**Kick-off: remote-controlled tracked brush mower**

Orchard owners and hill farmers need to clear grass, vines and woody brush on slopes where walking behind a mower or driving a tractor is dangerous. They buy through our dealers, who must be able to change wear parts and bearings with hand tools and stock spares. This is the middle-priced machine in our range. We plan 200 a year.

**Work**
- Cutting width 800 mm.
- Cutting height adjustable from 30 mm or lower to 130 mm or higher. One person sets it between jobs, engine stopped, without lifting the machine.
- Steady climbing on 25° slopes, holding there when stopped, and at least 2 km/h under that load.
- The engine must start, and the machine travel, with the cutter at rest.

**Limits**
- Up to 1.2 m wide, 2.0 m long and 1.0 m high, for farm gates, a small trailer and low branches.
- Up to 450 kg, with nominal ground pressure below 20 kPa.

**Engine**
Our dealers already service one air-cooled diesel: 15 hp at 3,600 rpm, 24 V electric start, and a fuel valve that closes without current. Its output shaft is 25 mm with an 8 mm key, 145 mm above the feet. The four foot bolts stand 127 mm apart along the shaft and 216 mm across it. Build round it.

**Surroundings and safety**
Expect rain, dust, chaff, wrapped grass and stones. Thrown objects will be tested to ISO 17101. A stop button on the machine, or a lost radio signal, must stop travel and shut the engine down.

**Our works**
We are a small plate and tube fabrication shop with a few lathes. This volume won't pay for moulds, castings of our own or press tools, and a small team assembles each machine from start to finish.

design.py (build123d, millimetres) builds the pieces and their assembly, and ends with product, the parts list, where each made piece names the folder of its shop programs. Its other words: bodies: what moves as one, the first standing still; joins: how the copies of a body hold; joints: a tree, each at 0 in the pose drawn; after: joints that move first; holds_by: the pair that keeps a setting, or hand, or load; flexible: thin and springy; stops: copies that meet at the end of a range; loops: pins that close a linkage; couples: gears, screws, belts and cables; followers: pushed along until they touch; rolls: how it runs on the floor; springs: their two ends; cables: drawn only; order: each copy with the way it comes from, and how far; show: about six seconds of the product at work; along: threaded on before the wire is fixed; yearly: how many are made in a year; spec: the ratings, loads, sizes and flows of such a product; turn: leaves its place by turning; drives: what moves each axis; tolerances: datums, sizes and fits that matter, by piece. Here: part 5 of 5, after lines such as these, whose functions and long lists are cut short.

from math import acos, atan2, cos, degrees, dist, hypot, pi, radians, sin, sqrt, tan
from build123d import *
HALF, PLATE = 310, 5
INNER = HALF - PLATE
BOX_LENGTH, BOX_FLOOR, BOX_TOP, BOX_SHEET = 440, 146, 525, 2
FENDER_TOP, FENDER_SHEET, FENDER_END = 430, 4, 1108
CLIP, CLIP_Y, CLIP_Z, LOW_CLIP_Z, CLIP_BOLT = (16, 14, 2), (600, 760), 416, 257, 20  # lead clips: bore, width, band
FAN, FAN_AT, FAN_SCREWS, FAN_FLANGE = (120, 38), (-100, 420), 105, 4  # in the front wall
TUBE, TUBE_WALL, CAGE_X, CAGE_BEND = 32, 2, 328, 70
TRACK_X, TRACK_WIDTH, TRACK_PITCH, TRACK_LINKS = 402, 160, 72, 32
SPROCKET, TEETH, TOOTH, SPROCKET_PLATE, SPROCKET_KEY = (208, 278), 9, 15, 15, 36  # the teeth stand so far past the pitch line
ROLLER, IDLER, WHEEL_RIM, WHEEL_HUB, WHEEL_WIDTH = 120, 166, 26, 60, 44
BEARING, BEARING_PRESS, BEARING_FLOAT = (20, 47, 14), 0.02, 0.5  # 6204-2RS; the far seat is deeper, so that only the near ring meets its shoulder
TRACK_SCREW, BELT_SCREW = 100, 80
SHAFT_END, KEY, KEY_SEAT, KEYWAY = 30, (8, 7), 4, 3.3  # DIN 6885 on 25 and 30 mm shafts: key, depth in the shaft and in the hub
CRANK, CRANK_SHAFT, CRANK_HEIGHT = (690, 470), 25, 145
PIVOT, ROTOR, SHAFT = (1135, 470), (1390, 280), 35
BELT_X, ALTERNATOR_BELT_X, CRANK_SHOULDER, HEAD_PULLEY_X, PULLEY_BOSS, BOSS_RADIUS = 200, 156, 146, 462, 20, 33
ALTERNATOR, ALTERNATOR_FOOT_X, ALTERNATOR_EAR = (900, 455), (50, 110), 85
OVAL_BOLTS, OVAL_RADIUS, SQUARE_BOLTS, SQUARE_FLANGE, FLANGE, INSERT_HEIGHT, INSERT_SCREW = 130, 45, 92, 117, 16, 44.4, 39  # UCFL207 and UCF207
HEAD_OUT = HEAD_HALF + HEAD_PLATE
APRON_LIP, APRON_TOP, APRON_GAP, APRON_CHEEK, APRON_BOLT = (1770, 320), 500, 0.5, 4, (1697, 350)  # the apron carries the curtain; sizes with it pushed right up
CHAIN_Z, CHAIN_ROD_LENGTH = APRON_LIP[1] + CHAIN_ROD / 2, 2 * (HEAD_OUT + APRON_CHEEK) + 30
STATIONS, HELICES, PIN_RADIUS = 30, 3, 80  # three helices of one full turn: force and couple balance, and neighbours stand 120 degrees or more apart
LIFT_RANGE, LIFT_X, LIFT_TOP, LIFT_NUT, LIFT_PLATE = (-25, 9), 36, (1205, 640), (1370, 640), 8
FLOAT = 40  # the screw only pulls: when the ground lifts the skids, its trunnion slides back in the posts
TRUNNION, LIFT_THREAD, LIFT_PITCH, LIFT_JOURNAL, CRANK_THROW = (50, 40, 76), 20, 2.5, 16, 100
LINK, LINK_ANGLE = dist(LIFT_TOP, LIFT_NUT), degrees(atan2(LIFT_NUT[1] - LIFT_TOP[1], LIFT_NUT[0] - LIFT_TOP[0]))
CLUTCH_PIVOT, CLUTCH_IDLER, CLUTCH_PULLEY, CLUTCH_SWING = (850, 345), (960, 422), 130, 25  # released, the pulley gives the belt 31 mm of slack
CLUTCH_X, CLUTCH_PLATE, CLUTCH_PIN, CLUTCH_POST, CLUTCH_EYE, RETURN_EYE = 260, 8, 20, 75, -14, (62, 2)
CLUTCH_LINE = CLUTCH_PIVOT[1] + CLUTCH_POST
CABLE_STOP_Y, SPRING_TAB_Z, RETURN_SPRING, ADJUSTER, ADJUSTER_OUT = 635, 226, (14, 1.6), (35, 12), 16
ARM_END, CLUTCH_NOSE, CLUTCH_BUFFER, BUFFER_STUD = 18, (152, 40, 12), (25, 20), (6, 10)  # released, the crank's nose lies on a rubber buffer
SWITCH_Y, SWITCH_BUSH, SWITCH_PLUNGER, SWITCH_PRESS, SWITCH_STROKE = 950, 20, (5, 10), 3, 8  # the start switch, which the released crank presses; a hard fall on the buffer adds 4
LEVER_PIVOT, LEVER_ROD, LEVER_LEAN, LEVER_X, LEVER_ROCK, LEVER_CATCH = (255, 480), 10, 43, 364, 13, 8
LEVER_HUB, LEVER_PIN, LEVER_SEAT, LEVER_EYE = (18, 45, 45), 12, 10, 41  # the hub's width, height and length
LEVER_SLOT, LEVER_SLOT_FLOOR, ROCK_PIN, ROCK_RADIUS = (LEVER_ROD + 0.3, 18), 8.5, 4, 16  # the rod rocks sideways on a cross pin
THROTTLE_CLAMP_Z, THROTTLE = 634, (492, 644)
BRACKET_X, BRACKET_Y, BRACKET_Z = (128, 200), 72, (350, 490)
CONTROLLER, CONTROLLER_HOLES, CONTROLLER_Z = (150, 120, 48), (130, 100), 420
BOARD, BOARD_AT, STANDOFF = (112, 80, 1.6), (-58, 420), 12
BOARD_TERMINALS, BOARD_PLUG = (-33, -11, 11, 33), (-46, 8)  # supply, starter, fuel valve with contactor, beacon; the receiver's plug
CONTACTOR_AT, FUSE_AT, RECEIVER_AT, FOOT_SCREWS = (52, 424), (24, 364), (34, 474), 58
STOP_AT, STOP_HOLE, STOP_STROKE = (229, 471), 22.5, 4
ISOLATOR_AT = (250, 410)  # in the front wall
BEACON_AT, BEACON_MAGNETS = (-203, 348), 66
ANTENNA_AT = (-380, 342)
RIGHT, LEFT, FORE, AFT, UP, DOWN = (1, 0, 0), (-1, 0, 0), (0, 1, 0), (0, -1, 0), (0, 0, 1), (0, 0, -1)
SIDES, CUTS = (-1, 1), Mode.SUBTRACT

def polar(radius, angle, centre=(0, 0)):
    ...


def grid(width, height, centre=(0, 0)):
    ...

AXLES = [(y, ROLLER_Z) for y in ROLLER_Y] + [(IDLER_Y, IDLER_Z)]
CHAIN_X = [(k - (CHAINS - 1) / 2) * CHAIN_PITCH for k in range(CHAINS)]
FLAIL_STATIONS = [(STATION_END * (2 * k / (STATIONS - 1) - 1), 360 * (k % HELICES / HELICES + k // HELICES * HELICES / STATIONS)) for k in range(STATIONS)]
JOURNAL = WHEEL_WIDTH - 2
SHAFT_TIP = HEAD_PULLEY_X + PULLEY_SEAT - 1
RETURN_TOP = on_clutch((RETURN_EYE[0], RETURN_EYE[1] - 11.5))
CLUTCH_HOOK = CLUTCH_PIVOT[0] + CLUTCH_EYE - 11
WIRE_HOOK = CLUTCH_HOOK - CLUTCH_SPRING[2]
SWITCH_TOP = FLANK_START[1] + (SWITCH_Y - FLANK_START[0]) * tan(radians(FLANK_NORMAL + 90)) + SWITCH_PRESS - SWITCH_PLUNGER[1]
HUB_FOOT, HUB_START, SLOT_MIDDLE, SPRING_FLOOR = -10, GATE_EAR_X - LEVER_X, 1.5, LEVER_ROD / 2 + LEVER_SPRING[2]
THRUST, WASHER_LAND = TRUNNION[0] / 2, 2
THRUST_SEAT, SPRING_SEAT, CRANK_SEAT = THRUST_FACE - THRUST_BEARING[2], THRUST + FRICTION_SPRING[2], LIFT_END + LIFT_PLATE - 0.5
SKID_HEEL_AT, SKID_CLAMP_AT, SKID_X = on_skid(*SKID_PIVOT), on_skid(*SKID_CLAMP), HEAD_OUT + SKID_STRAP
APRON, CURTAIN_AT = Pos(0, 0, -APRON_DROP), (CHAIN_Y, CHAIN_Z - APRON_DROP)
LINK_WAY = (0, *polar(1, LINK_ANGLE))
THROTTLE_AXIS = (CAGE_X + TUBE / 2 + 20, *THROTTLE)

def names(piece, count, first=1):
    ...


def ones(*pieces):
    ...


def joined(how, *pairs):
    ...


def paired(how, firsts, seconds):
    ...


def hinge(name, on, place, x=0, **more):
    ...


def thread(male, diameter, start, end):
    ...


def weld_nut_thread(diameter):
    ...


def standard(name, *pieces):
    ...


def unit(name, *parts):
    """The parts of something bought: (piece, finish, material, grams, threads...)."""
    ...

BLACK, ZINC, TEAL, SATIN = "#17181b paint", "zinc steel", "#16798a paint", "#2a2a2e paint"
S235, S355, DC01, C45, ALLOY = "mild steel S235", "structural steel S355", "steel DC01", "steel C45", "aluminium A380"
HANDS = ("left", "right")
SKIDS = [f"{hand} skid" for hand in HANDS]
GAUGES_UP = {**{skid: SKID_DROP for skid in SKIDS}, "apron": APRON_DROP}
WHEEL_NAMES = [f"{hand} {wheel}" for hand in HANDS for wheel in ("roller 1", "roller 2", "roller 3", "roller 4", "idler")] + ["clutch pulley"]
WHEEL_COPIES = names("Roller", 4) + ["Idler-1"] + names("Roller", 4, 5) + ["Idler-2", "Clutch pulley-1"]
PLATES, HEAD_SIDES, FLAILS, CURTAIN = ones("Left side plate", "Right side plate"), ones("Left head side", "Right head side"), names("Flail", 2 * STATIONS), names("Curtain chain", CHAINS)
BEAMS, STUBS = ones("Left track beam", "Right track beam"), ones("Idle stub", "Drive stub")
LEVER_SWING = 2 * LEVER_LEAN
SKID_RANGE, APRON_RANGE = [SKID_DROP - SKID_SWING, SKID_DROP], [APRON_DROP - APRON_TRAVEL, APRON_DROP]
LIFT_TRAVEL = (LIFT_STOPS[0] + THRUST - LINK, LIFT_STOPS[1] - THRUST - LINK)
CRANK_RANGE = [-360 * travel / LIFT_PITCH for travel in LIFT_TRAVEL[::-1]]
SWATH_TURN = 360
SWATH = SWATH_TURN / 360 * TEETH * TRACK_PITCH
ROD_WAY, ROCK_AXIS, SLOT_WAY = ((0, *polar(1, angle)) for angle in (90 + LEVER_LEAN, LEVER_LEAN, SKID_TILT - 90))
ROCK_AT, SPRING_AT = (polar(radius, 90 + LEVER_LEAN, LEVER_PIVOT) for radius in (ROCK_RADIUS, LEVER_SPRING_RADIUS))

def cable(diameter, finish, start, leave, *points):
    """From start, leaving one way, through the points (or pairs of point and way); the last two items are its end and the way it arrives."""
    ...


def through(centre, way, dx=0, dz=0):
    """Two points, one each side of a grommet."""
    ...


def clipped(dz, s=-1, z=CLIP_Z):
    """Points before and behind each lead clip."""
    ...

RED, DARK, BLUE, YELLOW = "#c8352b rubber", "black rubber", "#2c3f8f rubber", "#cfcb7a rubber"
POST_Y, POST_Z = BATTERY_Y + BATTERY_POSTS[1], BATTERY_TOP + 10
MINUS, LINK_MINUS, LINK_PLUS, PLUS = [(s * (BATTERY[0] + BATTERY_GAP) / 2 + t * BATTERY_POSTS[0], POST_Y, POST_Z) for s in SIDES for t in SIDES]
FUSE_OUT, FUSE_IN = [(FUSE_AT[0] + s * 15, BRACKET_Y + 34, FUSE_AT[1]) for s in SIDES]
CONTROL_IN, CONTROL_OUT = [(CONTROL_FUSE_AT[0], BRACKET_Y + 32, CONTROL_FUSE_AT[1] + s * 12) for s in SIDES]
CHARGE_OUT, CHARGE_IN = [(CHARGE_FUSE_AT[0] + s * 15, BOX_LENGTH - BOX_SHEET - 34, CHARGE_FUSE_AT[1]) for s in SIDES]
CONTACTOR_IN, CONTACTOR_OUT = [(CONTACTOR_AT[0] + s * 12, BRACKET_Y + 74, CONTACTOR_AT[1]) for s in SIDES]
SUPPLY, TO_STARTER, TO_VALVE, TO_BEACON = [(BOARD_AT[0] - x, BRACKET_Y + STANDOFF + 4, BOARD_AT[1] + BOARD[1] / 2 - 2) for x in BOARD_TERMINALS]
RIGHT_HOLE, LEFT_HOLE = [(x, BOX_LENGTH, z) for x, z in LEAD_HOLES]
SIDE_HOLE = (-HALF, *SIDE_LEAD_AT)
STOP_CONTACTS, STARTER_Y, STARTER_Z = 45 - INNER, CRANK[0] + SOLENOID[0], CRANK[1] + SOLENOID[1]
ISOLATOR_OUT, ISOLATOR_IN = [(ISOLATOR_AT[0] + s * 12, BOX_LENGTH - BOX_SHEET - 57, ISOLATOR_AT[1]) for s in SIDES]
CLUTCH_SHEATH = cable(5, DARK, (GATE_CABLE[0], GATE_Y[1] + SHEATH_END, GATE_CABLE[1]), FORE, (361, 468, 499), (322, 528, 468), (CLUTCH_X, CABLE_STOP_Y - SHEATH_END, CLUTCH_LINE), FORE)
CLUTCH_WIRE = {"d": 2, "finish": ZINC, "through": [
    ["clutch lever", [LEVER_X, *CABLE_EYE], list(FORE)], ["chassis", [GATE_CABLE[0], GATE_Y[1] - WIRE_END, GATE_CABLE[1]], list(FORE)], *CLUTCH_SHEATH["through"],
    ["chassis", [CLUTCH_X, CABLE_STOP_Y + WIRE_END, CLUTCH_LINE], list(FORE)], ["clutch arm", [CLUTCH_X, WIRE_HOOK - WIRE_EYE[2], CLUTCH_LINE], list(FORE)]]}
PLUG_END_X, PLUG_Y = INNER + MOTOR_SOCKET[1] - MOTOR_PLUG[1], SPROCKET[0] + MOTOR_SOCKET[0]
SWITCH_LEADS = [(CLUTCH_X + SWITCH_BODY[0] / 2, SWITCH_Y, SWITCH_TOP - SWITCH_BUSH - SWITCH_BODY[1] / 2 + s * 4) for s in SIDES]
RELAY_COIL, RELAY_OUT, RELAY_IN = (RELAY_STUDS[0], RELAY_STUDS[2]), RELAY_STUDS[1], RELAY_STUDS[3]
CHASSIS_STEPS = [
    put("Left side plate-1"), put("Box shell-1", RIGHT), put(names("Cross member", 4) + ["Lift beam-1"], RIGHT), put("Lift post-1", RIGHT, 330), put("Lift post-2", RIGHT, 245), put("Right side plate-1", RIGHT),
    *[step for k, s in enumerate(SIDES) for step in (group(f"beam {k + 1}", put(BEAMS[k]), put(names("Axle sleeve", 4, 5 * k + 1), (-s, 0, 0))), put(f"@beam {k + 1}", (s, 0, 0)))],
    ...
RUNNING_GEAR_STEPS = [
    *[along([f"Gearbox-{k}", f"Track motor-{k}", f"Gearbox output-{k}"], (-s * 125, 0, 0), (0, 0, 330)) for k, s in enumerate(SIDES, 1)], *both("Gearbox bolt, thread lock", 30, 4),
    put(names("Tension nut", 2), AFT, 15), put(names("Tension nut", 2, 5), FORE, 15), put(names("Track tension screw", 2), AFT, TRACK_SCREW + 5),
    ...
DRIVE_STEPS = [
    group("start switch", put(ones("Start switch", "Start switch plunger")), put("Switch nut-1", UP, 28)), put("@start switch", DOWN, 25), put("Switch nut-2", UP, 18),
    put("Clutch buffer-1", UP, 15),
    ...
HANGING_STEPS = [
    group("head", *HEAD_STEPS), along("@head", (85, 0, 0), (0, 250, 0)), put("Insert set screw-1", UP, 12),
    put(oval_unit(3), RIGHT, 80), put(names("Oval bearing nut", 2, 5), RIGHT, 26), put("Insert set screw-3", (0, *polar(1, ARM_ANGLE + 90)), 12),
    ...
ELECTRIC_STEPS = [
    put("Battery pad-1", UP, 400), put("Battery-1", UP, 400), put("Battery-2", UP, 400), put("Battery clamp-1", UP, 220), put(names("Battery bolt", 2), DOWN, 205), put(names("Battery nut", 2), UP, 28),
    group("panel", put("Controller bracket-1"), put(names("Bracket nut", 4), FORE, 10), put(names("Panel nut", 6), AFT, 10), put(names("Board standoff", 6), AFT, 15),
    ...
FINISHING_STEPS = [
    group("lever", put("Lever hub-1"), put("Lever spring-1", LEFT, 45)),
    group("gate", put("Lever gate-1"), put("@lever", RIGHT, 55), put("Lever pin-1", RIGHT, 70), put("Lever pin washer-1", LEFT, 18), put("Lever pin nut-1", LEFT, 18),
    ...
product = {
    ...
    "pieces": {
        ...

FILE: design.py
        **unit("eye terminal, swaged on 2 mm wire rope", ("Wire eye", ZINC, S235, 5)),
        **unit("friction throttle lever with band clip and Bowden cable", ("Throttle housing", "black plastic", "PA6-GF30", 70), ("Throttle lever", "#34353a plastic", "PA6-GF30", 20)),
        "Throttle clip": {"bought": "friction throttle lever with band clip and Bowden cable", "finish": BLACK, "material": "spring steel", "grams": 13, "flexible": True},
        **unit("self-adhesive foam rubber strip 15 x 3", ("Battery pad", "black rubber", "foam", 8)),
        **unit("sealed lead-acid battery 12 V 45 Ah", ("Battery", "#26272a plastic", "ABS", 13000)),
        **unit("two-channel brushless motor controller 24 V 2 x 100 A with fan and brake outputs, which starts only with the sticks at neutral",
               ("Motor controller", SATIN, ALLOY, 1200, *[thread(False, 4, (*p, 0), (*p, 12)) for p in grid(*CONTROLLER_HOLES)])),
        **unit("axial fan 24 V 12 W, 120 x 120 x 38, 190 m3/h, IP55", ("Box fan", "black plastic", "PBT-GF30 V0", 250)),
        **unit("louvred fan filter IP54 for a 120 mm fan, with G3 mat", ("Filter hood", "black plastic", "ABS V0", 110), ("Filter mat", "#d8d8d2 plastic", "foam", 5)),
        **unit("open-cell filter foam pad 156 x 150 x 10, adhesive rim", ("Outlet mat", "black rubber", "foam", 7)),
        **unit("starter relay 24 V 40 A with 30 A blade fuse, coil 260 ohm", ("Starter relay", "black plastic", "PA6-GF30 V0", 60)),
        **unit("rubber buffer 25 x 20, M6 stud", ("Clutch buffer", "black rubber", "rubber NR", 20, thread(True, BUFFER_STUD[0], (0, 0, 0), (0, 0, -BUFFER_STUD[1])))),
        **unit("elastomer spring ISO 10069-1, polyurethane 90 Shore A, 50 x 17 x 40", ("Lift buffer", "#d9a53a plastic", "TPU", 85)),
        **unit("sealed plunger switch M8, normally open, 24 V 10 A, spring return, 8 mm stroke", ("Start switch", ZINC, "zinc", 30, thread(True, 8, (0, 0, 0), (0, 0, -SWITCH_BUSH))), ("Start switch plunger", "stainless steel", "stainless steel 304", 3)),
        **unit("DC contactor 24 V 200 A", ("Contactor", "black plastic", "PA6-GF30 V0", 400)),
        **unit("fuse holder with bolt-down fuse 125 A", ("Main fuse holder", "#c0281e plastic", "PA6-GF30 V0", 70)),
        **unit("fuse holder with bolt-down fuse 100 A", ("Charge fuse holder", "#c0281e plastic", "PA6-GF30 V0", 70)),
        **unit("fuse holder with blade fuse 10 A", ("Control fuse holder", "black plastic", "PA6-GF30 V0", 25)),
        **unit("rubber-lined cable clamp, 16 mm", ("Lead clip", ZINC, DC01, 12)),
        **unit("2.4 GHz radio receiver, 8 channels, 5 V, with aerial lead", ("Receiver", "black plastic", "ABS", 15)),
        **unit("2.4 GHz aerial on a magnet foot", ("Antenna", "black plastic", "ABS", 90)),
        **unit("latching emergency stop button, 22 mm, 2 NC contacts 24 V 10 A", ("Emergency stop switch", "#f0a52a plastic", "PC", 60, thread(True, 22, (0, 0, 0), (0, 0, -PLATE - 12))),
               ("Emergency stop knob", "#b3202a plastic", "PC", 20), ("Stop contact block", "black plastic", "PA6-GF30 V0", 40, thread(False, 22, (0, 0, 0), (0, 0, 15)))),
        **unit("battery isolator switch 24 V 200 A, 22 mm", ("Isolator bezel", "black plastic", "PA6-GF30 V0", 25, thread(True, 22, (0, 0, 0), (0, 0, -BOX_SHEET - 12))),
               ("Isolator key", "#c0281e plastic", "PA6-GF30 V0", 15), ("Battery isolator", "black plastic", "PA6-GF30 V0", 160, thread(False, 22, (0, 0, 0), (0, 0, 15)))),
        **unit("amber LED beacon 24 V 6 W on a magnet base", ("Beacon base", "black plastic", "ABS", 200), ("Beacon lens", "#f58a1c plastic", "PC", 140), ("Beacon magnet", ZINC, S235, 35)),
        **unit("2.4 GHz radio transmitter, 8 channels", ("Transmitter", "#e6e7ec plastic", "ABS", 380), ("Transmitter gimbal", "#2a2b30 plastic", "ABS", 20), ("Transmitter stick", "aluminium", "aluminium 6061-T6", 4),
               ("Transmitter keypad", "#55657f plastic", "ABS", 2), ("Transmitter display", "#8fa096 plastic", "PC", 12), ("Transmitter button", "#a8d8ee plastic", "ABS", 1),
               ("Transmitter knob", "black plastic", "ABS", 2), ("Transmitter toggle", "chrome", "brass C360", 3)),
        **unit("rubber grommet for a 32 mm hole", ("Lead grommet", "black rubber", "rubber EPDM", 5)), **unit("rubber grommet for a 22 mm hole", ("Side grommet", "black rubber", "rubber EPDM", 3)),
        **unit("hexagon weld nut DIN 929 M8, plain", *[(piece, BLACK, S235, 5, weld_nut_thread(8)) for piece in ("Lid nut", "Bracket nut", "Guard nut")]),
        **unit("hexagon weld nut DIN 929 M12, plain", ("Clamp nut", BLACK, S235, 14, weld_nut_thread(12))),
        **unit("washer ISO 7092 M16, 17 x 28 x 2.5", ("Wheel washer", ZINC, S235, 8)), **unit("washer DIN 6340 M10, 10.5 x 28 x 4", ("Clutch axle washer", ZINC, C45, 17)),
        # Bolts are grade 8.8 and the flail bolts 10.9. Set screws and the crank handle go in with thread lock too.
        **standard("BEARING 6204", "Bearing 2RS inner ring", "Bearing 2RS outer ring"),
        **standard("ISO4017 M6x35", "Throttle bolt"), **standard("ISO4017 M8x16", "Lid bolt, thread lock", "Guard top bolt, thread lock"),
        **standard("ISO4017 M8x20", "Strap bolt, thread lock"), **standard("ISO4017 M8x12", "Guard side bolt, thread lock"),
        **standard("ISO4017 M8x25", "Cage bolt", "Gate bolt"), **standard("ISO4017 M8x90", "Alternator bolt"), **standard("ISO4017 M8x200", "Battery bolt"),
        **standard("ISO4017 M10x25", "Gearbox bolt, thread lock", "End bolt, thread lock", "Trunnion bolt, thread lock"), **standard("ISO4017 M10x35", "Flail bolt"),
        **standard("ISO4017 M10x40", "Engine bolt"), **standard("ISO4017 M12x40", "Rotor bearing bolt"), **standard("ISO4017 M14x45", "Oval bearing bolt"),
        **standard(f"ISO4017 M12x{TRACK_SCREW}", "Track tension screw"), **standard(f"ISO4017 M12x{BELT_SCREW}", "Belt tension screw"), **standard("ISO4017 M14x65", "Inner bearing bolt"), **standard("ISO4017 M6x16", "Clip bolt"),
        **standard("ISO7040 M6", "Throttle nut", "Clip nut"), **standard("ISO7040 M8", "Cage nut", "Alternator nut", "Gate nut", "Lever pin nut", "Flap nut", "Battery nut"),
        **standard("ISO7040 M10", "Engine nut", "Curtain nut", "Flail nut", "Crank nut", "Skid nut"), **standard("ISO7040 M12", "Clutch pin nut", "Rotor bearing nut", "Thrust nut"),
        **standard("ISO7040 M14", "Oval bearing nut"), **standard("ISO7040 M16", "Axle nut", "Wheel nut"), **standard("ISO4032 M12", "Tension nut"),
        **standard("ISO7040 M20", "Lift stop nut"), **standard("ISO7380 M8x16", "Drum screw, thread lock"), **standard("ISO7380 M10x20", "Clutch axle screw, thread lock"), **standard("ISO7380 M8x25", "Flap screw"),
        **standard("ISO7380 M10x35", "Skid screw"), **standard("ISO4017 M12x35", "Skid bolt"), **standard("ISO4017 M12x25", "Apron bolt"),
        **standard("ISO4035 M8", "Adjuster nut", "Switch nut"), **standard("ISO7089 M8", "Guard washer", "Lid washer", "Cage washer", "Gate washer", "Lever pin washer", "Drum washer"), **standard("ISO7089 M14", "Oval bearing washer"),
        **standard("ISO7089 M10", "Trunnion washer", "Engine washer", "Skid washer"), **standard("ISO7089 M12", "Thrust washer", "Clamp washer"), **standard("ISO7089 M16", "Axle washer"), **standard(f"ISO2338 {ROCK_PIN}x{LEVER_HUB[0]}", "Rock pin"),
        **standard("ISO4026 M8x8", "Insert set screw"), **standard("ISO4026 M8x16", "Pulley set screw"), **standard(f"ROD M10x{CHAIN_ROD_LENGTH}", "Curtain rod"),
        **standard("ISO7380 M8x12", "Bracket screw, thread lock"), **standard("ISO7045 M4x10", "Controller screw, thread lock", "Panel screw, thread lock"), **standard("ISO7045 M3x6", "Board screw"),
        **standard("ISO7045 M4x16", "Filter screw"), **standard("ISO7089 M4", "Filter washer"), **standard("ISO10511 M4", "Filter nut"),
        **standard("CLINCH M4", "Panel nut"), **standard(f"STANDOFF M3x{STANDOFF}", "Board standoff"), **standard("RIVET 3x3", "Nameplate rivet"),
    },
    "bodies": {
        "chassis": ["Box shell-1"],
        **{f"{hand} sprocket": [f"{piece}-{k}" for piece in ("Gearbox output", "Sprocket key", "Sprocket hub", "Sprocket", "End washer", "End bolt, thread lock")] for k, hand in enumerate(HANDS, 1)},
        **{name: [copy, *names("Bearing 2RS outer ring", 2, 2 * k + 1)] for k, (name, copy) in enumerate(zip(WHEEL_NAMES, WHEEL_COPIES))},
        "crankshaft": ones("Crankshaft", "Crank key", "Engine pulley") + ["End washer-3", "End bolt, thread lock-3"],
        "alternator": ones("Alternator pulley"),
        "countershaft": ones("Countershaft", "Countershaft key", "Countershaft pulley", "Pulley set screw", "Head pulley", "Head pulley key") + ["End washer-4", "End bolt, thread lock-4"]
        + names("Oval bearing insert", 3, 2) + names("Insert set screw", 3, 2),
        "head": HEAD_SIDES + ones("Hood", "Head beam", "Head arm", "Pivot shaft", "Oval bearing insert", "Insert set screw", "Push bar", "Rear flap", "Flap strip", "Drum band", "Drum face", "Rotor belt")
        + ["Oval bearing-3", "Grease cap-3", "Axle sleeve-11", "Axle washer-11", "Axle nut-11"] + names("Tension lug", 2, 3) + names("Tension nut", 2, 3) + names("Tension nut", 2, 7)
        + names("Oval bearing bolt", 2, 5) + names("Oval bearing washer", 2, 5) + names("Oval bearing nut", 2, 5) + [copy for piece, count in (
            ("Hood lug", 2), ("Belt tension screw", 2), ("Slot strap", 2), ("Slot filler", 2), ("Skid washer", 2), ("Skid screw", 2), ("Skid nut", 2),
            ("Clamp nut", 4), ("Clamp washer", 4), ("Skid bolt", 2), ("Apron bolt", 2), ("Flap screw", 6), ("Flap nut", 6),
            ("Rotor bearing", 2), ("Rotor bearing bolt", 8), ("Rotor bearing nut", 8), ("Drum post", 2), ("Drum washer", 2), ("Drum screw, thread lock", 4)) for copy in names(piece, count)],
        **{name: [f"Skid-{k}", f"Skid shoe-{k}"] for k, name in enumerate(SKIDS, 1)},
        "apron": ones("Apron", "Curtain rod") + names("Apron cheek", 2) + names("Curtain nut", 2),
        "rotor": ["Rotor tube-1", *STUBS] + names("Rotor disc", 2) + names("Stub disc", 2) + names("Rotor bearing insert", 2) + names("Insert set screw", 2, 5) + ["Head pulley-2", "Head pulley key-2", "End washer-5", "End bolt, thread lock-5"]
        + names("Flail lug", 2 * STATIONS) + names("Flail bush", STATIONS) + names("Flail bolt", STATIONS) + names("Flail nut", STATIONS),
        **{copy.lower(): [copy] for copy in FLAILS + CURTAIN},
        "lift trunnion": ones("Lift trunnion", "Friction spring", "Lift buffer", "Thrust bearing housing washer") + names("Buffer seat", 2)
        + names("Trunnion bush", 2) + names("Trunnion washer", 2) + names("Trunnion bolt, thread lock", 2),
        "lift nut": ["Lift nut-1"] + names("Trunnion bush", 2, 3) + names("Trunnion washer", 2, 3) + names("Trunnion bolt, thread lock", 2, 3),
        "lift crank": ones("Lift screw", "Thrust bearing shaft washer", "Thrust washer", "Thrust nut", "Lift crank", "Crank nut", "Crank handle") + names("Lift stop nut", 2),
        "clutch arm": ones("Clutch arm", "Clutch crank", "Clutch hub", "Clutch axle", "Clutch axle washer", "Clutch axle screw, thread lock", "Clutch spring", "Wire eye")
        + names("Bearing 2RS inner ring", 2, 21) + ["Bearing spacer-11"],
        "clutch lever": ones("Lever hub", "Rock pin", "Lever spring"),
        "lever rod": ones("Lever rod", "Ball knob"),
        "start switch": ones("Start switch plunger"),
        "throttle": ones("Throttle lever"),
        "stop knob": ones("Emergency stop knob"),
        "isolator key": ones("Isolator key"),
    },
    # Welds are MIG fillets, stitched on sheet; the stub discs are plug welded through the tube.
    # The rotor is welded in a jig; its journals and pulley seat are then ground between centres, and it is balanced with its flails on.
    "joins": [
        *joined("weld", (PLATES, ["Box shell-1", "Lift beam-1", *names("Cross member", 4)]), ("Engine plate-1", [*names("Cross member", 2), *names("Tab", 2, 4), "Belt keeper-1"]), ("Lift beam-1", names("Lift post", 2)),
                ("Belt pan-1", ones("Belt pan side", "Belt pan inner side", "Engine plate", "Lift beam") + ["Cross member-2"]), ("Apron-1", names("Apron cheek", 2)),
                ("Right side plate-1", names("Tab", 3)), ("Fender-2", names("Gate foot", 2)), (names("Cage hoop", 2), [*names("Crossbar", 2), "Screen-1"]),
                ("Cage hoop-1", names("Cage foot", 2)), ("Cage hoop-2", names("Cage foot", 2, 3)), (HEAD_SIDES, ones("Hood", "Head beam", "Push bar")),
                (ones("Hood", "Head beam"), names("Hood lug", 2) + ["Head arm-1"]), ("Hood-1", "Head beam-1"), ("Head arm-1", "Tension lug-3"), (HEAD_SIDES[1], "Tension lug-4"),
                (names("Stub disc", 2), "Rotor tube-1"), (names("Rotor disc", 2), "Rotor tube-1"), ("Rotor tube-1", names("Flail lug", 2 * STATIONS)),
                (BEAMS[0], names("Axle sleeve", 4)), (BEAMS[1], names("Axle sleeve", 4, 6)), ("Tube flange-1", "Shaft tube-1"),
                ("Box shell-1", "Battery tray-1"), ("Belt guard side-1", ones("Belt guard", "Keeper pin")), ("Guard nose-1", ones("Guard nose side", "Belt guard inner side")), ("Drum band-1", "Drum face-1"),
                ("Clutch hub-1", ones("Clutch arm", "Clutch crank")), ("Clutch arm-1", "Clutch axle-1")),
        *paired("weld", names("Skid", 2) + names("Slot strap", 2), names("Skid shoe", 2) + names("Slot filler", 2)),
        *paired("weld", STUBS * 2, names("Rotor disc", 2) + names("Stub disc", 2)),
        *paired("weld", PLATES * 2, BEAMS + names("Fender", 2)), *paired("weld", BEAMS + names("Sprocket", 2), names("Tension lug", 2) + names("Sprocket hub", 2)),
        *[join for k, copy in enumerate(WHEEL_COPIES) for join in joined("press", (copy, names("Bearing 2RS outer ring", 2, 2 * k + 1)))],
        *joined("weld", ("Box shell-1", names("Lid nut", 4)), ("Controller bracket-1", names("Bracket nut", 4)), ("Belt pan side-1", names("Guard nut", 3))),
        *paired("weld", HEAD_SIDES * 2, names("Clamp nut", 4)),
        *joined("press", ("Controller bracket-1", names("Panel nut", 6) + names("Board standoff", 6)), ("Box shell-1", names("Panel nut", 8, 7)), ("Lever hub-1", "Rock pin-1")),
        *joined("magnet", ("Lid-1", names("Beacon magnet", 3)), ("Fender-1", "Antenna-1")),
        ["Throttle clip-1", "Cage hoop-2", "clamp"],
        ["Battery pad-1", "Battery tray-1", "glue"], *joined("glue", ("Box shell-1", names("Outlet mat", 2))),
        ["Receiver-1", "Controller bracket-1", "glue"],  # adhesive foam tape
        ["Transmitter-1", "Lid-1", "rests"],  # only while the mower stands; at work its driver carries it
    ],
    # Idlers, engine, alternator and head also slide or swing in slots to tension tracks and belts; they are bolted tight there and are no joints
    "joints": [
        *[hinge(f"{hand} sprocket", "chassis", SPROCKET, s * TRACK_X) for s, hand in zip(SIDES, HANDS)],
        *[hinge(name, "chassis", place, x) for name, (x, place) in zip(WHEEL_NAMES, [(s * TRACK_X, place) for s in SIDES for place in AXLES])],
        hinge("crankshaft", "chassis", CRANK), hinge("alternator", "chassis", ALTERNATOR, 80), hinge("countershaft", "chassis", PIVOT),
        # The ranges of head and trunnion are those that the screw sets; rising ground floats the head about 13 degrees above its setting
        hinge("head", "chassis", PIVOT, range=list(LIFT_RANGE), after=GAUGES_UP, holds_by=["Lift nut-1", "Lift screw-1"]),
        # Skids and apron are set to the cut with the engine stopped, and pushed up before the head is lowered.
        *[hinge(name, "head", SKID_HEEL_AT, s * SKID_X, range=SKID_RANGE, after={"lift crank": CRANK_RANGE[1]}, holds_by=[f"Clamp washer-{k}", f"Skid-{k}"]) for k, (s, name) in enumerate(zip(SIDES, SKIDS), 1)],
        {"name": "apron", "type": "slide", "on": "head", "moves": "apron", "at": [0, *APRON_BOLT], "axis": [0, 0, 1], "range": APRON_RANGE, "holds_by": ["Clamp washer-3", "Apron cheek-1"]},
        hinge("rotor", "head", ROTOR),
        *[hinge(copy.lower(), "rotor", polar(PIN_RADIUS, FLAIL_STATIONS[k // 2][1], ROTOR), FLAIL_STATIONS[k // 2][0], slack=True, holds_by="load") for k, copy in enumerate(FLAILS)],
        *[hinge(copy.lower(), "apron", CURTAIN_AT, x, slack=True) for copy, x in zip(CURTAIN, CHAIN_X)],
        {"name": "lift trunnion", "type": "turn-slide", "on": "chassis", "moves": "lift trunnion", "at": [LIFT_X, *LIFT_TOP], "axis": [0, 1, 0], "about": [1, 0, 0], "range": {"slide": [-FLOAT, 0], "turn": [-28, 15]}, "after": GAUGES_UP},
        # Under the head's weight the thread locks itself; the friction spring holds the crank when the skids carry the head.
        {"name": "lift crank", "type": "hinge", "on": "lift trunnion", "moves": "lift crank", "at": [LIFT_X, *LIFT_TOP], "axis": list(LINK_WAY), "range": CRANK_RANGE, "after": GAUGES_UP, "holds_by": ["Friction spring-1", "Lift screw-1"]},
        {"name": "lift nut", "type": "slide", "on": "lift trunnion", "moves": "lift nut", "at": [LIFT_X, *LIFT_NUT], "axis": list(LINK_WAY), "range": list(LIFT_TRAVEL), "after": GAUGES_UP},
        hinge("clutch lever", "chassis", LEVER_PIVOT, LEVER_X, range=[-LEVER_SWING, 0], after={"lever rod": LEVER_ROCK}, holds_by=["Lever rod-1", "Lever gate-1"]),
        {"name": "lever rod", "type": "hinge", "on": "clutch lever", "moves": "lever rod", "at": [LEVER_X, *ROCK_AT], "axis": list(ROCK_AXIS), "range": [0, LEVER_ROCK]},
        {"name": "start switch", "type": "slide", "on": "chassis", "moves": "start switch", "at": [CLUTCH_X, SWITCH_Y, SWITCH_TOP], "axis": [0, 0, 1], "range": [-SWITCH_STROKE, 0]},
        hinge("clutch arm", "chassis", CLUTCH_PIVOT, CLUTCH_X),
        hinge("clutch pulley", "clutch arm", CLUTCH_IDLER, BELT_X),
        hinge("throttle", "chassis", THROTTLE_AXIS[1:], THROTTLE_AXIS[0], range=[-60, 0], holds_by=["Throttle lever-1", "Throttle housing-1"]),
        {"name": "stop knob", "type": "slide", "on": "chassis", "moves": "stop knob", "at": [-HALF, *STOP_AT], "axis": [1, 0, 0], "range": [0, STOP_STROKE],
         "holds_by": ["Emergency stop knob-1", "Emergency stop switch-1"]},
        {"name": "isolator key", "type": "hinge", "on": "chassis", "moves": "isolator key", "at": [ISOLATOR_AT[0], BOX_LENGTH, ISOLATOR_AT[1]], "axis": [0, 1, 0], "range": [0, 90],
         "holds_by": ["Isolator key-1", "Isolator bezel-1"]},
    ],
    "stops": [{"joint": "lift crank", "at": CRANK_RANGE[0], "between": ["Lift nut-1", "Lift stop nut-2"]}, {"joint": "lift crank", "at": CRANK_RANGE[1], "between": ["Lift nut-1", "Lift stop nut-1"]},
              *[{"joint": "lever rod", "at": angle, "between": ["Lever rod-1", "Lever gate-1"]} for angle in (0, LEVER_ROCK)],
              {"joint": "clutch arm", "at": -CLUTCH_SWING, "between": ["Clutch crank-1", "Clutch buffer-1"]},
              *[{"joint": name, "at": angle, "between": [f"Skid-{k}", f"Skid bolt-{k}"]} for k, name in enumerate(SKIDS, 1) for angle in SKID_RANGE],
              *[{"joint": "apron", "at": slide, "between": ["Apron cheek-1", "Apron bolt-1"]} for slide in APRON_RANGE],
              *[{"joint": "lift trunnion.slide", "at": slide, "between": ["Trunnion bush-1", "Lift post-1"]} for slide in (0, -FLOAT)]],
    "loops": [{"between": ["lift nut", "head"], "at": [LIFT_X, *LIFT_NUT], "axis": [1, 0, 0]}],
    "followers": [{"joint": "start switch", "between": ["Start switch plunger-1", "Clutch crank-1"], "toward": 1},
                  {"joint": "lift trunnion.slide", "between": ["Trunnion bush-1", "Lift post-1"], "toward": 1}],
    "couples": [
        *[{"follows": name, "drive": f"{HANDS[k // 5]} sprocket", "between": [WHEEL_COPIES[k], f"Sprocket-{k // 5 + 1}"], "belt": f"Track-{k // 5 + 1}"} for k, name in enumerate(WHEEL_NAMES[:10])],
        {"follows": "alternator", "drive": "crankshaft", "between": ["Alternator pulley-1", "Engine pulley-1"], "belt": "Alternator belt-1"},
        # Only while the clutch is in: with the lever forward the belt is slack and countershaft and rotor stand
        {"follows": "countershaft", "drive": "crankshaft", "between": ["Countershaft pulley-1", "Engine pulley-1"], "belt": "Clutch belt-1"},
        {"follows": "rotor", "drive": "countershaft", "between": ["Head pulley-2", "Head pulley-1"], "belt": "Rotor belt-1"},
        {"follows": "lift nut", "drive": "lift crank", "ratio": -LIFT_PITCH / 360, "between": ["Lift nut-1", "Lift screw-1"]},
        {"follows": "clutch arm", "drive": "clutch lever", "ratio": CLUTCH_SWING / LEVER_SWING, "cable": True},
        {"follows": "clutch pulley", "drive": "crankshaft", "between": ["Clutch pulley-1", "Engine pulley-1"], "belt": "Clutch belt-1", "crossed": True},
    ],
    "springs": [
        {"copy": "Return spring-1", "from": ["clutch arm", [CLUTCH_X, *RETURN_TOP]], "to": ["chassis", [CLUTCH_X, RETURN_TOP[0], SPRING_TAB_Z]]},
        {"copy": "Lever spring-1", "from": ["lever rod", [LEVER_X + LEVER_ROD / 2, *SPRING_AT]], "to": ["clutch lever", [LEVER_X + SPRING_FLOOR, *SPRING_AT]]},
        {"copy": "Clutch spring-1", "from": ["clutch arm", [CLUTCH_X, WIRE_HOOK, CLUTCH_LINE]], "to": ["clutch arm", [CLUTCH_X, CLUTCH_HOOK, CLUTCH_LINE]]},
        {"copy": "Friction spring-1", "from": ["lift trunnion", [LIFT_X, *polar(THRUST, LINK_ANGLE, LIFT_TOP)]], "to": ["lift crank", [LIFT_X, *polar(SPRING_SEAT, LINK_ANGLE, LIFT_TOP)]]},
    ],
    # Traction rail: 24 V from two batteries in series, through isolator, 125 A fuse and contactor to the controller; 25 mm2, good for 170 A.
    #   Each track motor (42 A rated, 100 A peak) has one sleeved lead to its channel: three phases of 10 mm2, Hall sensors, brake.
    #   The leads are screwed to the controller on the bench, and plugged into the motors once the panel is in.
    # Charging: 28 V, 75 A from the alternator through a 100 A fuse to the battery's side of the isolator, back by the engine's earth lead.
    # Starter: 24 V, 120 A from the isolator through the solenoid's main contacts, back by the engine's earth lead.
    #   The solenoid's coil (20 A pulling in, 4 A holding) earths through its case, and is fed at terminal 50 by the starter relay through its 30 A fuse; 2.5 mm2.
    # Control rail: 24 V, 3 A through a 10 A fuse and the stop button's two contacts in series to the relay board.
    #   The board's relays feed the starter relay's coil (0.1 A), the fuel valve (1 A, open while fed) with the contactor's coil, and the beacon (0.25 A) with the box fan (0.5 A).
    #   When the receiver's pulses cease, the fuel valve's relay opens, so engine and tracks stop together.
    #   The start switch lies in the lead from the board to the starter relay's coil, so the starter turns only with the clutch out.
    #   The stop button drops contactor, brakes and fuel; after it, controller and board wait for sticks and switches at neutral.
    # Signal rail: 5 V, 0.1 A from the relay board's 0.5 A converter to the receiver, whose pulses go to controller and board.
    "cables": [
        cable(10, RED, LINK_MINUS, UP, (0, POST_Y, POST_Z + LINK_PLUS[0]), LINK_PLUS, DOWN),
        cable(10, RED, PLUS, UP, (200, 290, 385), (253, 325, 408), ISOLATOR_IN, FORE),
        cable(10, RED, ISOLATOR_OUT, AFT, (205, 318, 420), (130, 235, 392), (62, 172, 367), FUSE_IN, AFT),
        cable(10, RED, FUSE_OUT, FORE, ((9, 150, 364), FORE), ((24, 185, 394), (0.46, 0, 0.89)), CONTACTOR_IN, AFT),
        cable(10, RED, CONTACTOR_OUT, FORE, ((64, 170, 424), FORE), ((48, 214, 378), (-0.35, 0, -0.94)), ((10, 165, 325), (-0.3, -0.93, -0.2)), ((-12, 55, 312), (-0.1, -1, 0)),
              ((-12, 12, 352), (0.3, 0, 0.95)), ((30, 12, 386), (0.97, 0, 0.25)), ((81, 12, 428), UP), (81, 44, 460), FORE),
        cable(10, DARK, MINUS, UP, (-150, 222, 450), (-100, 130, 508), ((-80, 88, 506), (0, -0.98, -0.2)), (-80, 54, 465), DOWN),
        *[cable(16, DARK, (s * PLUG_END_X, PLUG_Y, SPROCKET[1]), (-s, 0, 0), ((s * 45, PLUG_Y - 55, SPROCKET[1]), AFT), ((s * 45, 102, SPROCKET[1]), AFT), ((s * 45, 44, 336), UP), (s * 45, 44, 360), UP) for s in SIDES],
        cable(10, DARK, ISOLATOR_OUT, AFT, (195, 336, 440), (125, 368, 468), *through(RIGHT_HOLE, FORE, 5.5, 2), (126, 503, 512), (78, STARTER_Y, STARTER_Z + 10), LEFT),
        cable(7, DARK, (78, STARTER_Y, STARTER_Z - 10), RIGHT, ((98, STARTER_Y + 10, STARTER_Z - 32), DOWN), (88, STARTER_Y + 2, STARTER_Z - 55), LEFT),
        cable(10, DARK, MINUS, UP, (-90, 305, 400), (60, 366, 453), *through(RIGHT_HOLE, FORE, -3, -5.5), (106, 500, 460), (106, 558, 462), FORE),
        cable(4, RED, ISOLATOR_OUT, AFT, (212, 352, 398), RELAY_IN, FORE),
        cable(4, RED, RELAY_OUT, AFT, (130, 350, 440), (92, 385, 478), *through(RIGHT_HOLE, FORE, -5, 6), (40, 478, 478), (-2, 488, 512), (30, 498, 534), (84, 508, 536), ((94, 522, 541), FORE), (72, STARTER_Y - 13, STARTER_Z), LEFT),
        cable(3, BLUE, TO_STARTER, UP, (-40, 125, 492), (80, 360, 488), *through(RIGHT_HOLE, FORE, 0.5, 10), (104, 486, 520), (108, 530, 572), (122, 548, 540), (126, 530, 492), (190, 495, 400), (275, 478, 302), (293, 512, 260),
              *clipped(3, 1, LOW_CLIP_Z), (294, 860, 260), (296, 930, 272), SWITCH_LEADS[1], LEFT),
        cable(3, YELLOW, RELAY_COIL[0], AFT, (140, 335, 420), (84, 372, 470), *through(RIGHT_HOLE, FORE, -9.3, 1.5), (96, 492, 478), (108, 534, 504), (126, 544, 516), (138, 526, 486), (196, 492, 402), (280, 471, 300), (294, 510, 254),
              *clipped(-3, 1, LOW_CLIP_Z), (294, 862, 254), (296, 930, 262), SWITCH_LEADS[0], LEFT),
        cable(3, DARK, RELAY_COIL[1], AFT, (140, 300, 400), (20, 190, 478), (-44, 118, 494), (TO_STARTER[0] + 5, *TO_STARTER[1:]), DOWN),
        cable(4, DARK, (TO_BEACON[0] - 5, *TO_BEACON[1:]), UP, (-112, 112, 486), (-124, 200, 478), (-120, 340, 495), (FAN_AT[0], 418, FAN_AT[1] + FAN[0] / 2), (0.1, 0.5, -0.86)),
        cable(9, RED, ISOLATOR_IN, AFT, ((263, 350, 438), UP), ((264, 378, 465), FORE), CHARGE_IN, FORE),
        cable(10, DARK, CHARGE_OUT, AFT, (190, 345, 480), (0, 330, 450), (-190, 350, 460), *through(LEFT_HOLE, FORE, 0, -5), *clipped(-2.7), (-270, 860, 400), (-190, 892, 396), (-110, 880, 452), (-29, 870, 475), RIGHT),
        cable(5, DARK, TO_VALVE, UP, (-78, 135, 484), (-230, 360, 486), *through(LEFT_HOLE, FORE, 0, 6), *clipped(5), (-266, 864, 410), (-186, 896, 408), (-95, 895, 505), (-25, 885, 562), (20, 832, 565), AFT),
        cable(5, RED, FUSE_OUT, FORE, (35, 146, 352), (95, 140, 385), CONTROL_IN, AFT),
        cable(3, RED, CONTROL_OUT, FORE, (92, 180, 455), (-60, 222, 464), (-190, 237, 469), (STOP_CONTACTS, STOP_AT[0] + 10, STOP_AT[1]), LEFT),
        cable(3, RED, (TO_VALVE[0] + 5, *TO_VALVE[1:]), UP, (-50, 104, 498), (0, 118, 502), (42, 126, 484), (CONTACTOR_AT[0], 115, CONTACTOR_AT[1] + 25), DOWN),
        cable(3, RED, (STOP_CONTACTS, STOP_AT[0] - 10, STOP_AT[1]), RIGHT, (-70, 175, 478), (-28, 112, 490), SUPPLY, DOWN),
        cable(3, DARK, MINUS, UP, (-120, 235, 420), (-24, 140, 478), (-20, 104, 484), (SUPPLY[0] + 5, *SUPPLY[1:]), DOWN),
        cable(3, DARK, MINUS, UP, (-90, 250, 395), (48, 205, 465), (66, 132, 478), (CONTACTOR_AT[0] + 12, 115, CONTACTOR_AT[1] + 25), DOWN),
        cable(3, DARK, (RECEIVER_AT[0] + 23, 79, RECEIVER_AT[1]), RIGHT, (78, 84, 490), (80, 68, 502), (80, 54, 465), DOWN),
        cable(3, DARK, (RECEIVER_AT[0] - 12, BRACKET_Y + 14, RECEIVER_AT[1]), FORE, (8, 118, 455), (BOARD_AT[0] - BOARD_PLUG[0], 93, BOARD_AT[1] + BOARD_PLUG[1]), AFT),
        cable(5, DARK, (BEACON_AT[0] - 59, BEACON_AT[1], 547), LEFT, (-315, 326, 540), (-363, 298, 520), (-411, 230, 495), (-451, 147, 480), (-446, 108, 476), (-410, 83, 468), (-362, 72, 460),
              *through(SIDE_HOLE, RIGHT, 3, 0), (-200, 92, 480), (-110, 98, 492), TO_BEACON, DOWN),

        cable(4, DARK, (ANTENNA_AT[0] - 23, ANTENNA_AT[1] - 6, FENDER_TOP + 4), (-0.2, -0.9, 0.3), (-402, 259, 462), (-417, 174, 470), (-427, 104, 456), (-408, 57, 456), (-365, 50, 458),
              (-338, 100, 444), (-362, 190, 436), (-384, 275, 436), (-402, 292, 448), (-404, 240, 446), (-388, 150, 446), (-362, 86, 448),
              *through(SIDE_HOLE, RIGHT, -3, 0), (-200, 76, 502), (-100, 76, 516), (-30, 80, 510), (RECEIVER_AT[0] - 23, 79, RECEIVER_AT[1] + 4), RIGHT),
        cable(5, DARK, (CAGE_X + 28, THROTTLE[0] + 3, THROTTLE[1] + 30), UP, (352, 530, 770), (290, 630, 820), (215, 705, 795), (150, 760, 690), (125, 768, 625), (78, 768, 575), LEFT),
        CLUTCH_SHEATH, CLUTCH_WIRE,
    ],
    # These wheels run on the inside of the tracks, and the tracks on the ground
    "rolls": {"along": [0, 1, 0], "wheels": [[WHEEL_NAMES[k], WHEEL_COPIES[k]] for k in (0, 4, 5, 9)]},
    # The track motors give 117 N m up to 62 rpm; running light on the alternator's 28 V they reach 78 rpm, or 50 m/min.
    "drives": [
        *[{"joint": f"{hand} sprocket", "by": [f"Gearbox-{k}", f"Gearbox output-{k}"], "rated": 117, "peak": 280, "speed": 468, "brake": True} for k, hand in enumerate(HANDS, 1)],
        {"joint": "crankshaft", "by": ["Engine block-1", "Crankshaft-1"], "rated": 29, "peak": 32, "speed": 21600},
    ],
    # Each weldment is welded and powder coated before anything is bolted to it, and the leads go in before the lid
    "order": CHASSIS_STEPS + RUNNING_GEAR_STEPS + DRIVE_STEPS + HANGING_STEPS + ELECTRIC_STEPS + FINISHING_STEPS,
    "show": [
        {"move": {"lever rod": LEVER_ROCK}, "seconds": 0.2}, {"move": {"clutch lever": -LEVER_SWING}, "seconds": 0.4},
        {"move": {**{skid: 22 for skid in SKIDS}, "apron": 125}, "seconds": 0.5}, {"move": {"lift crank": -6000, "throttle": -60}, "seconds": 1.2},
        {"move": {"clutch lever": 0}, "seconds": 0.4}, {"move": {"lever rod": 0}, "seconds": 0.2},
        {"light": True, "move": {"crankshaft": 2880, "roll": SWATH, "left sprocket": -SWATH_TURN, "right sprocket": -SWATH_TURN}, "seconds": 3.2, "steady": True},
    ],
    "tolerances": {
        **{wheel: {"general": "ISO 2768-mK", "features": [{"at": [0, 0, z], "size": "JS7", "ra": 1.6} for z in (BEARING[2] / 2, WHEEL_WIDTH - BEARING[2] / 2)]} for wheel in ("Roller", "Idler", "Clutch pulley")},
        **{shaft: {"general": "ISO 2768-mK", "features": [{"at": [0, 0, z], "d": d, "size": "h6", "ra": 1.6} for z, d in ((journal, SHAFT), (SHAFT_TIP - 2, SHAFT_END))]}
           for shaft, journal in (("Countershaft", INNER), ("Drive stub", HEAD_OUT + FLANGE))},
        **{piece: {"general": "ISO 2768-mK", "features": [{"at": [0, 0, z], "d": d, "size": fit, "ra": 1.6}]} for piece, z, d, fit in (
            ("Wheel axle", JOURNAL / 2, BEARING[0], "h6"), ("Clutch axle", JOURNAL / 4, BEARING[0], "h6"), ("Idle stub", HEAD_OUT + FLANGE, SHAFT, "h6"), ("Pivot shaft", 30, SHAFT, "h6"),
            ("Countershaft pulley", 10, SHAFT, "H7"), ("Head pulley", 10, SHAFT_END, "H7"), ("Engine pulley", 10, CRANK_SHAFT, "H7"), ("Sprocket hub", 10, SHAFT_END, "H7"))},
    },
    "spec": {"grams": 355000, "size": [1008, 1779, 897], "volts": 24, "use": "vehicle, outdoor", "rpm": 3600,
             "work": [{"drive": "lift crank", "by": "hand", "out": "head", "travel": 30}]},
}
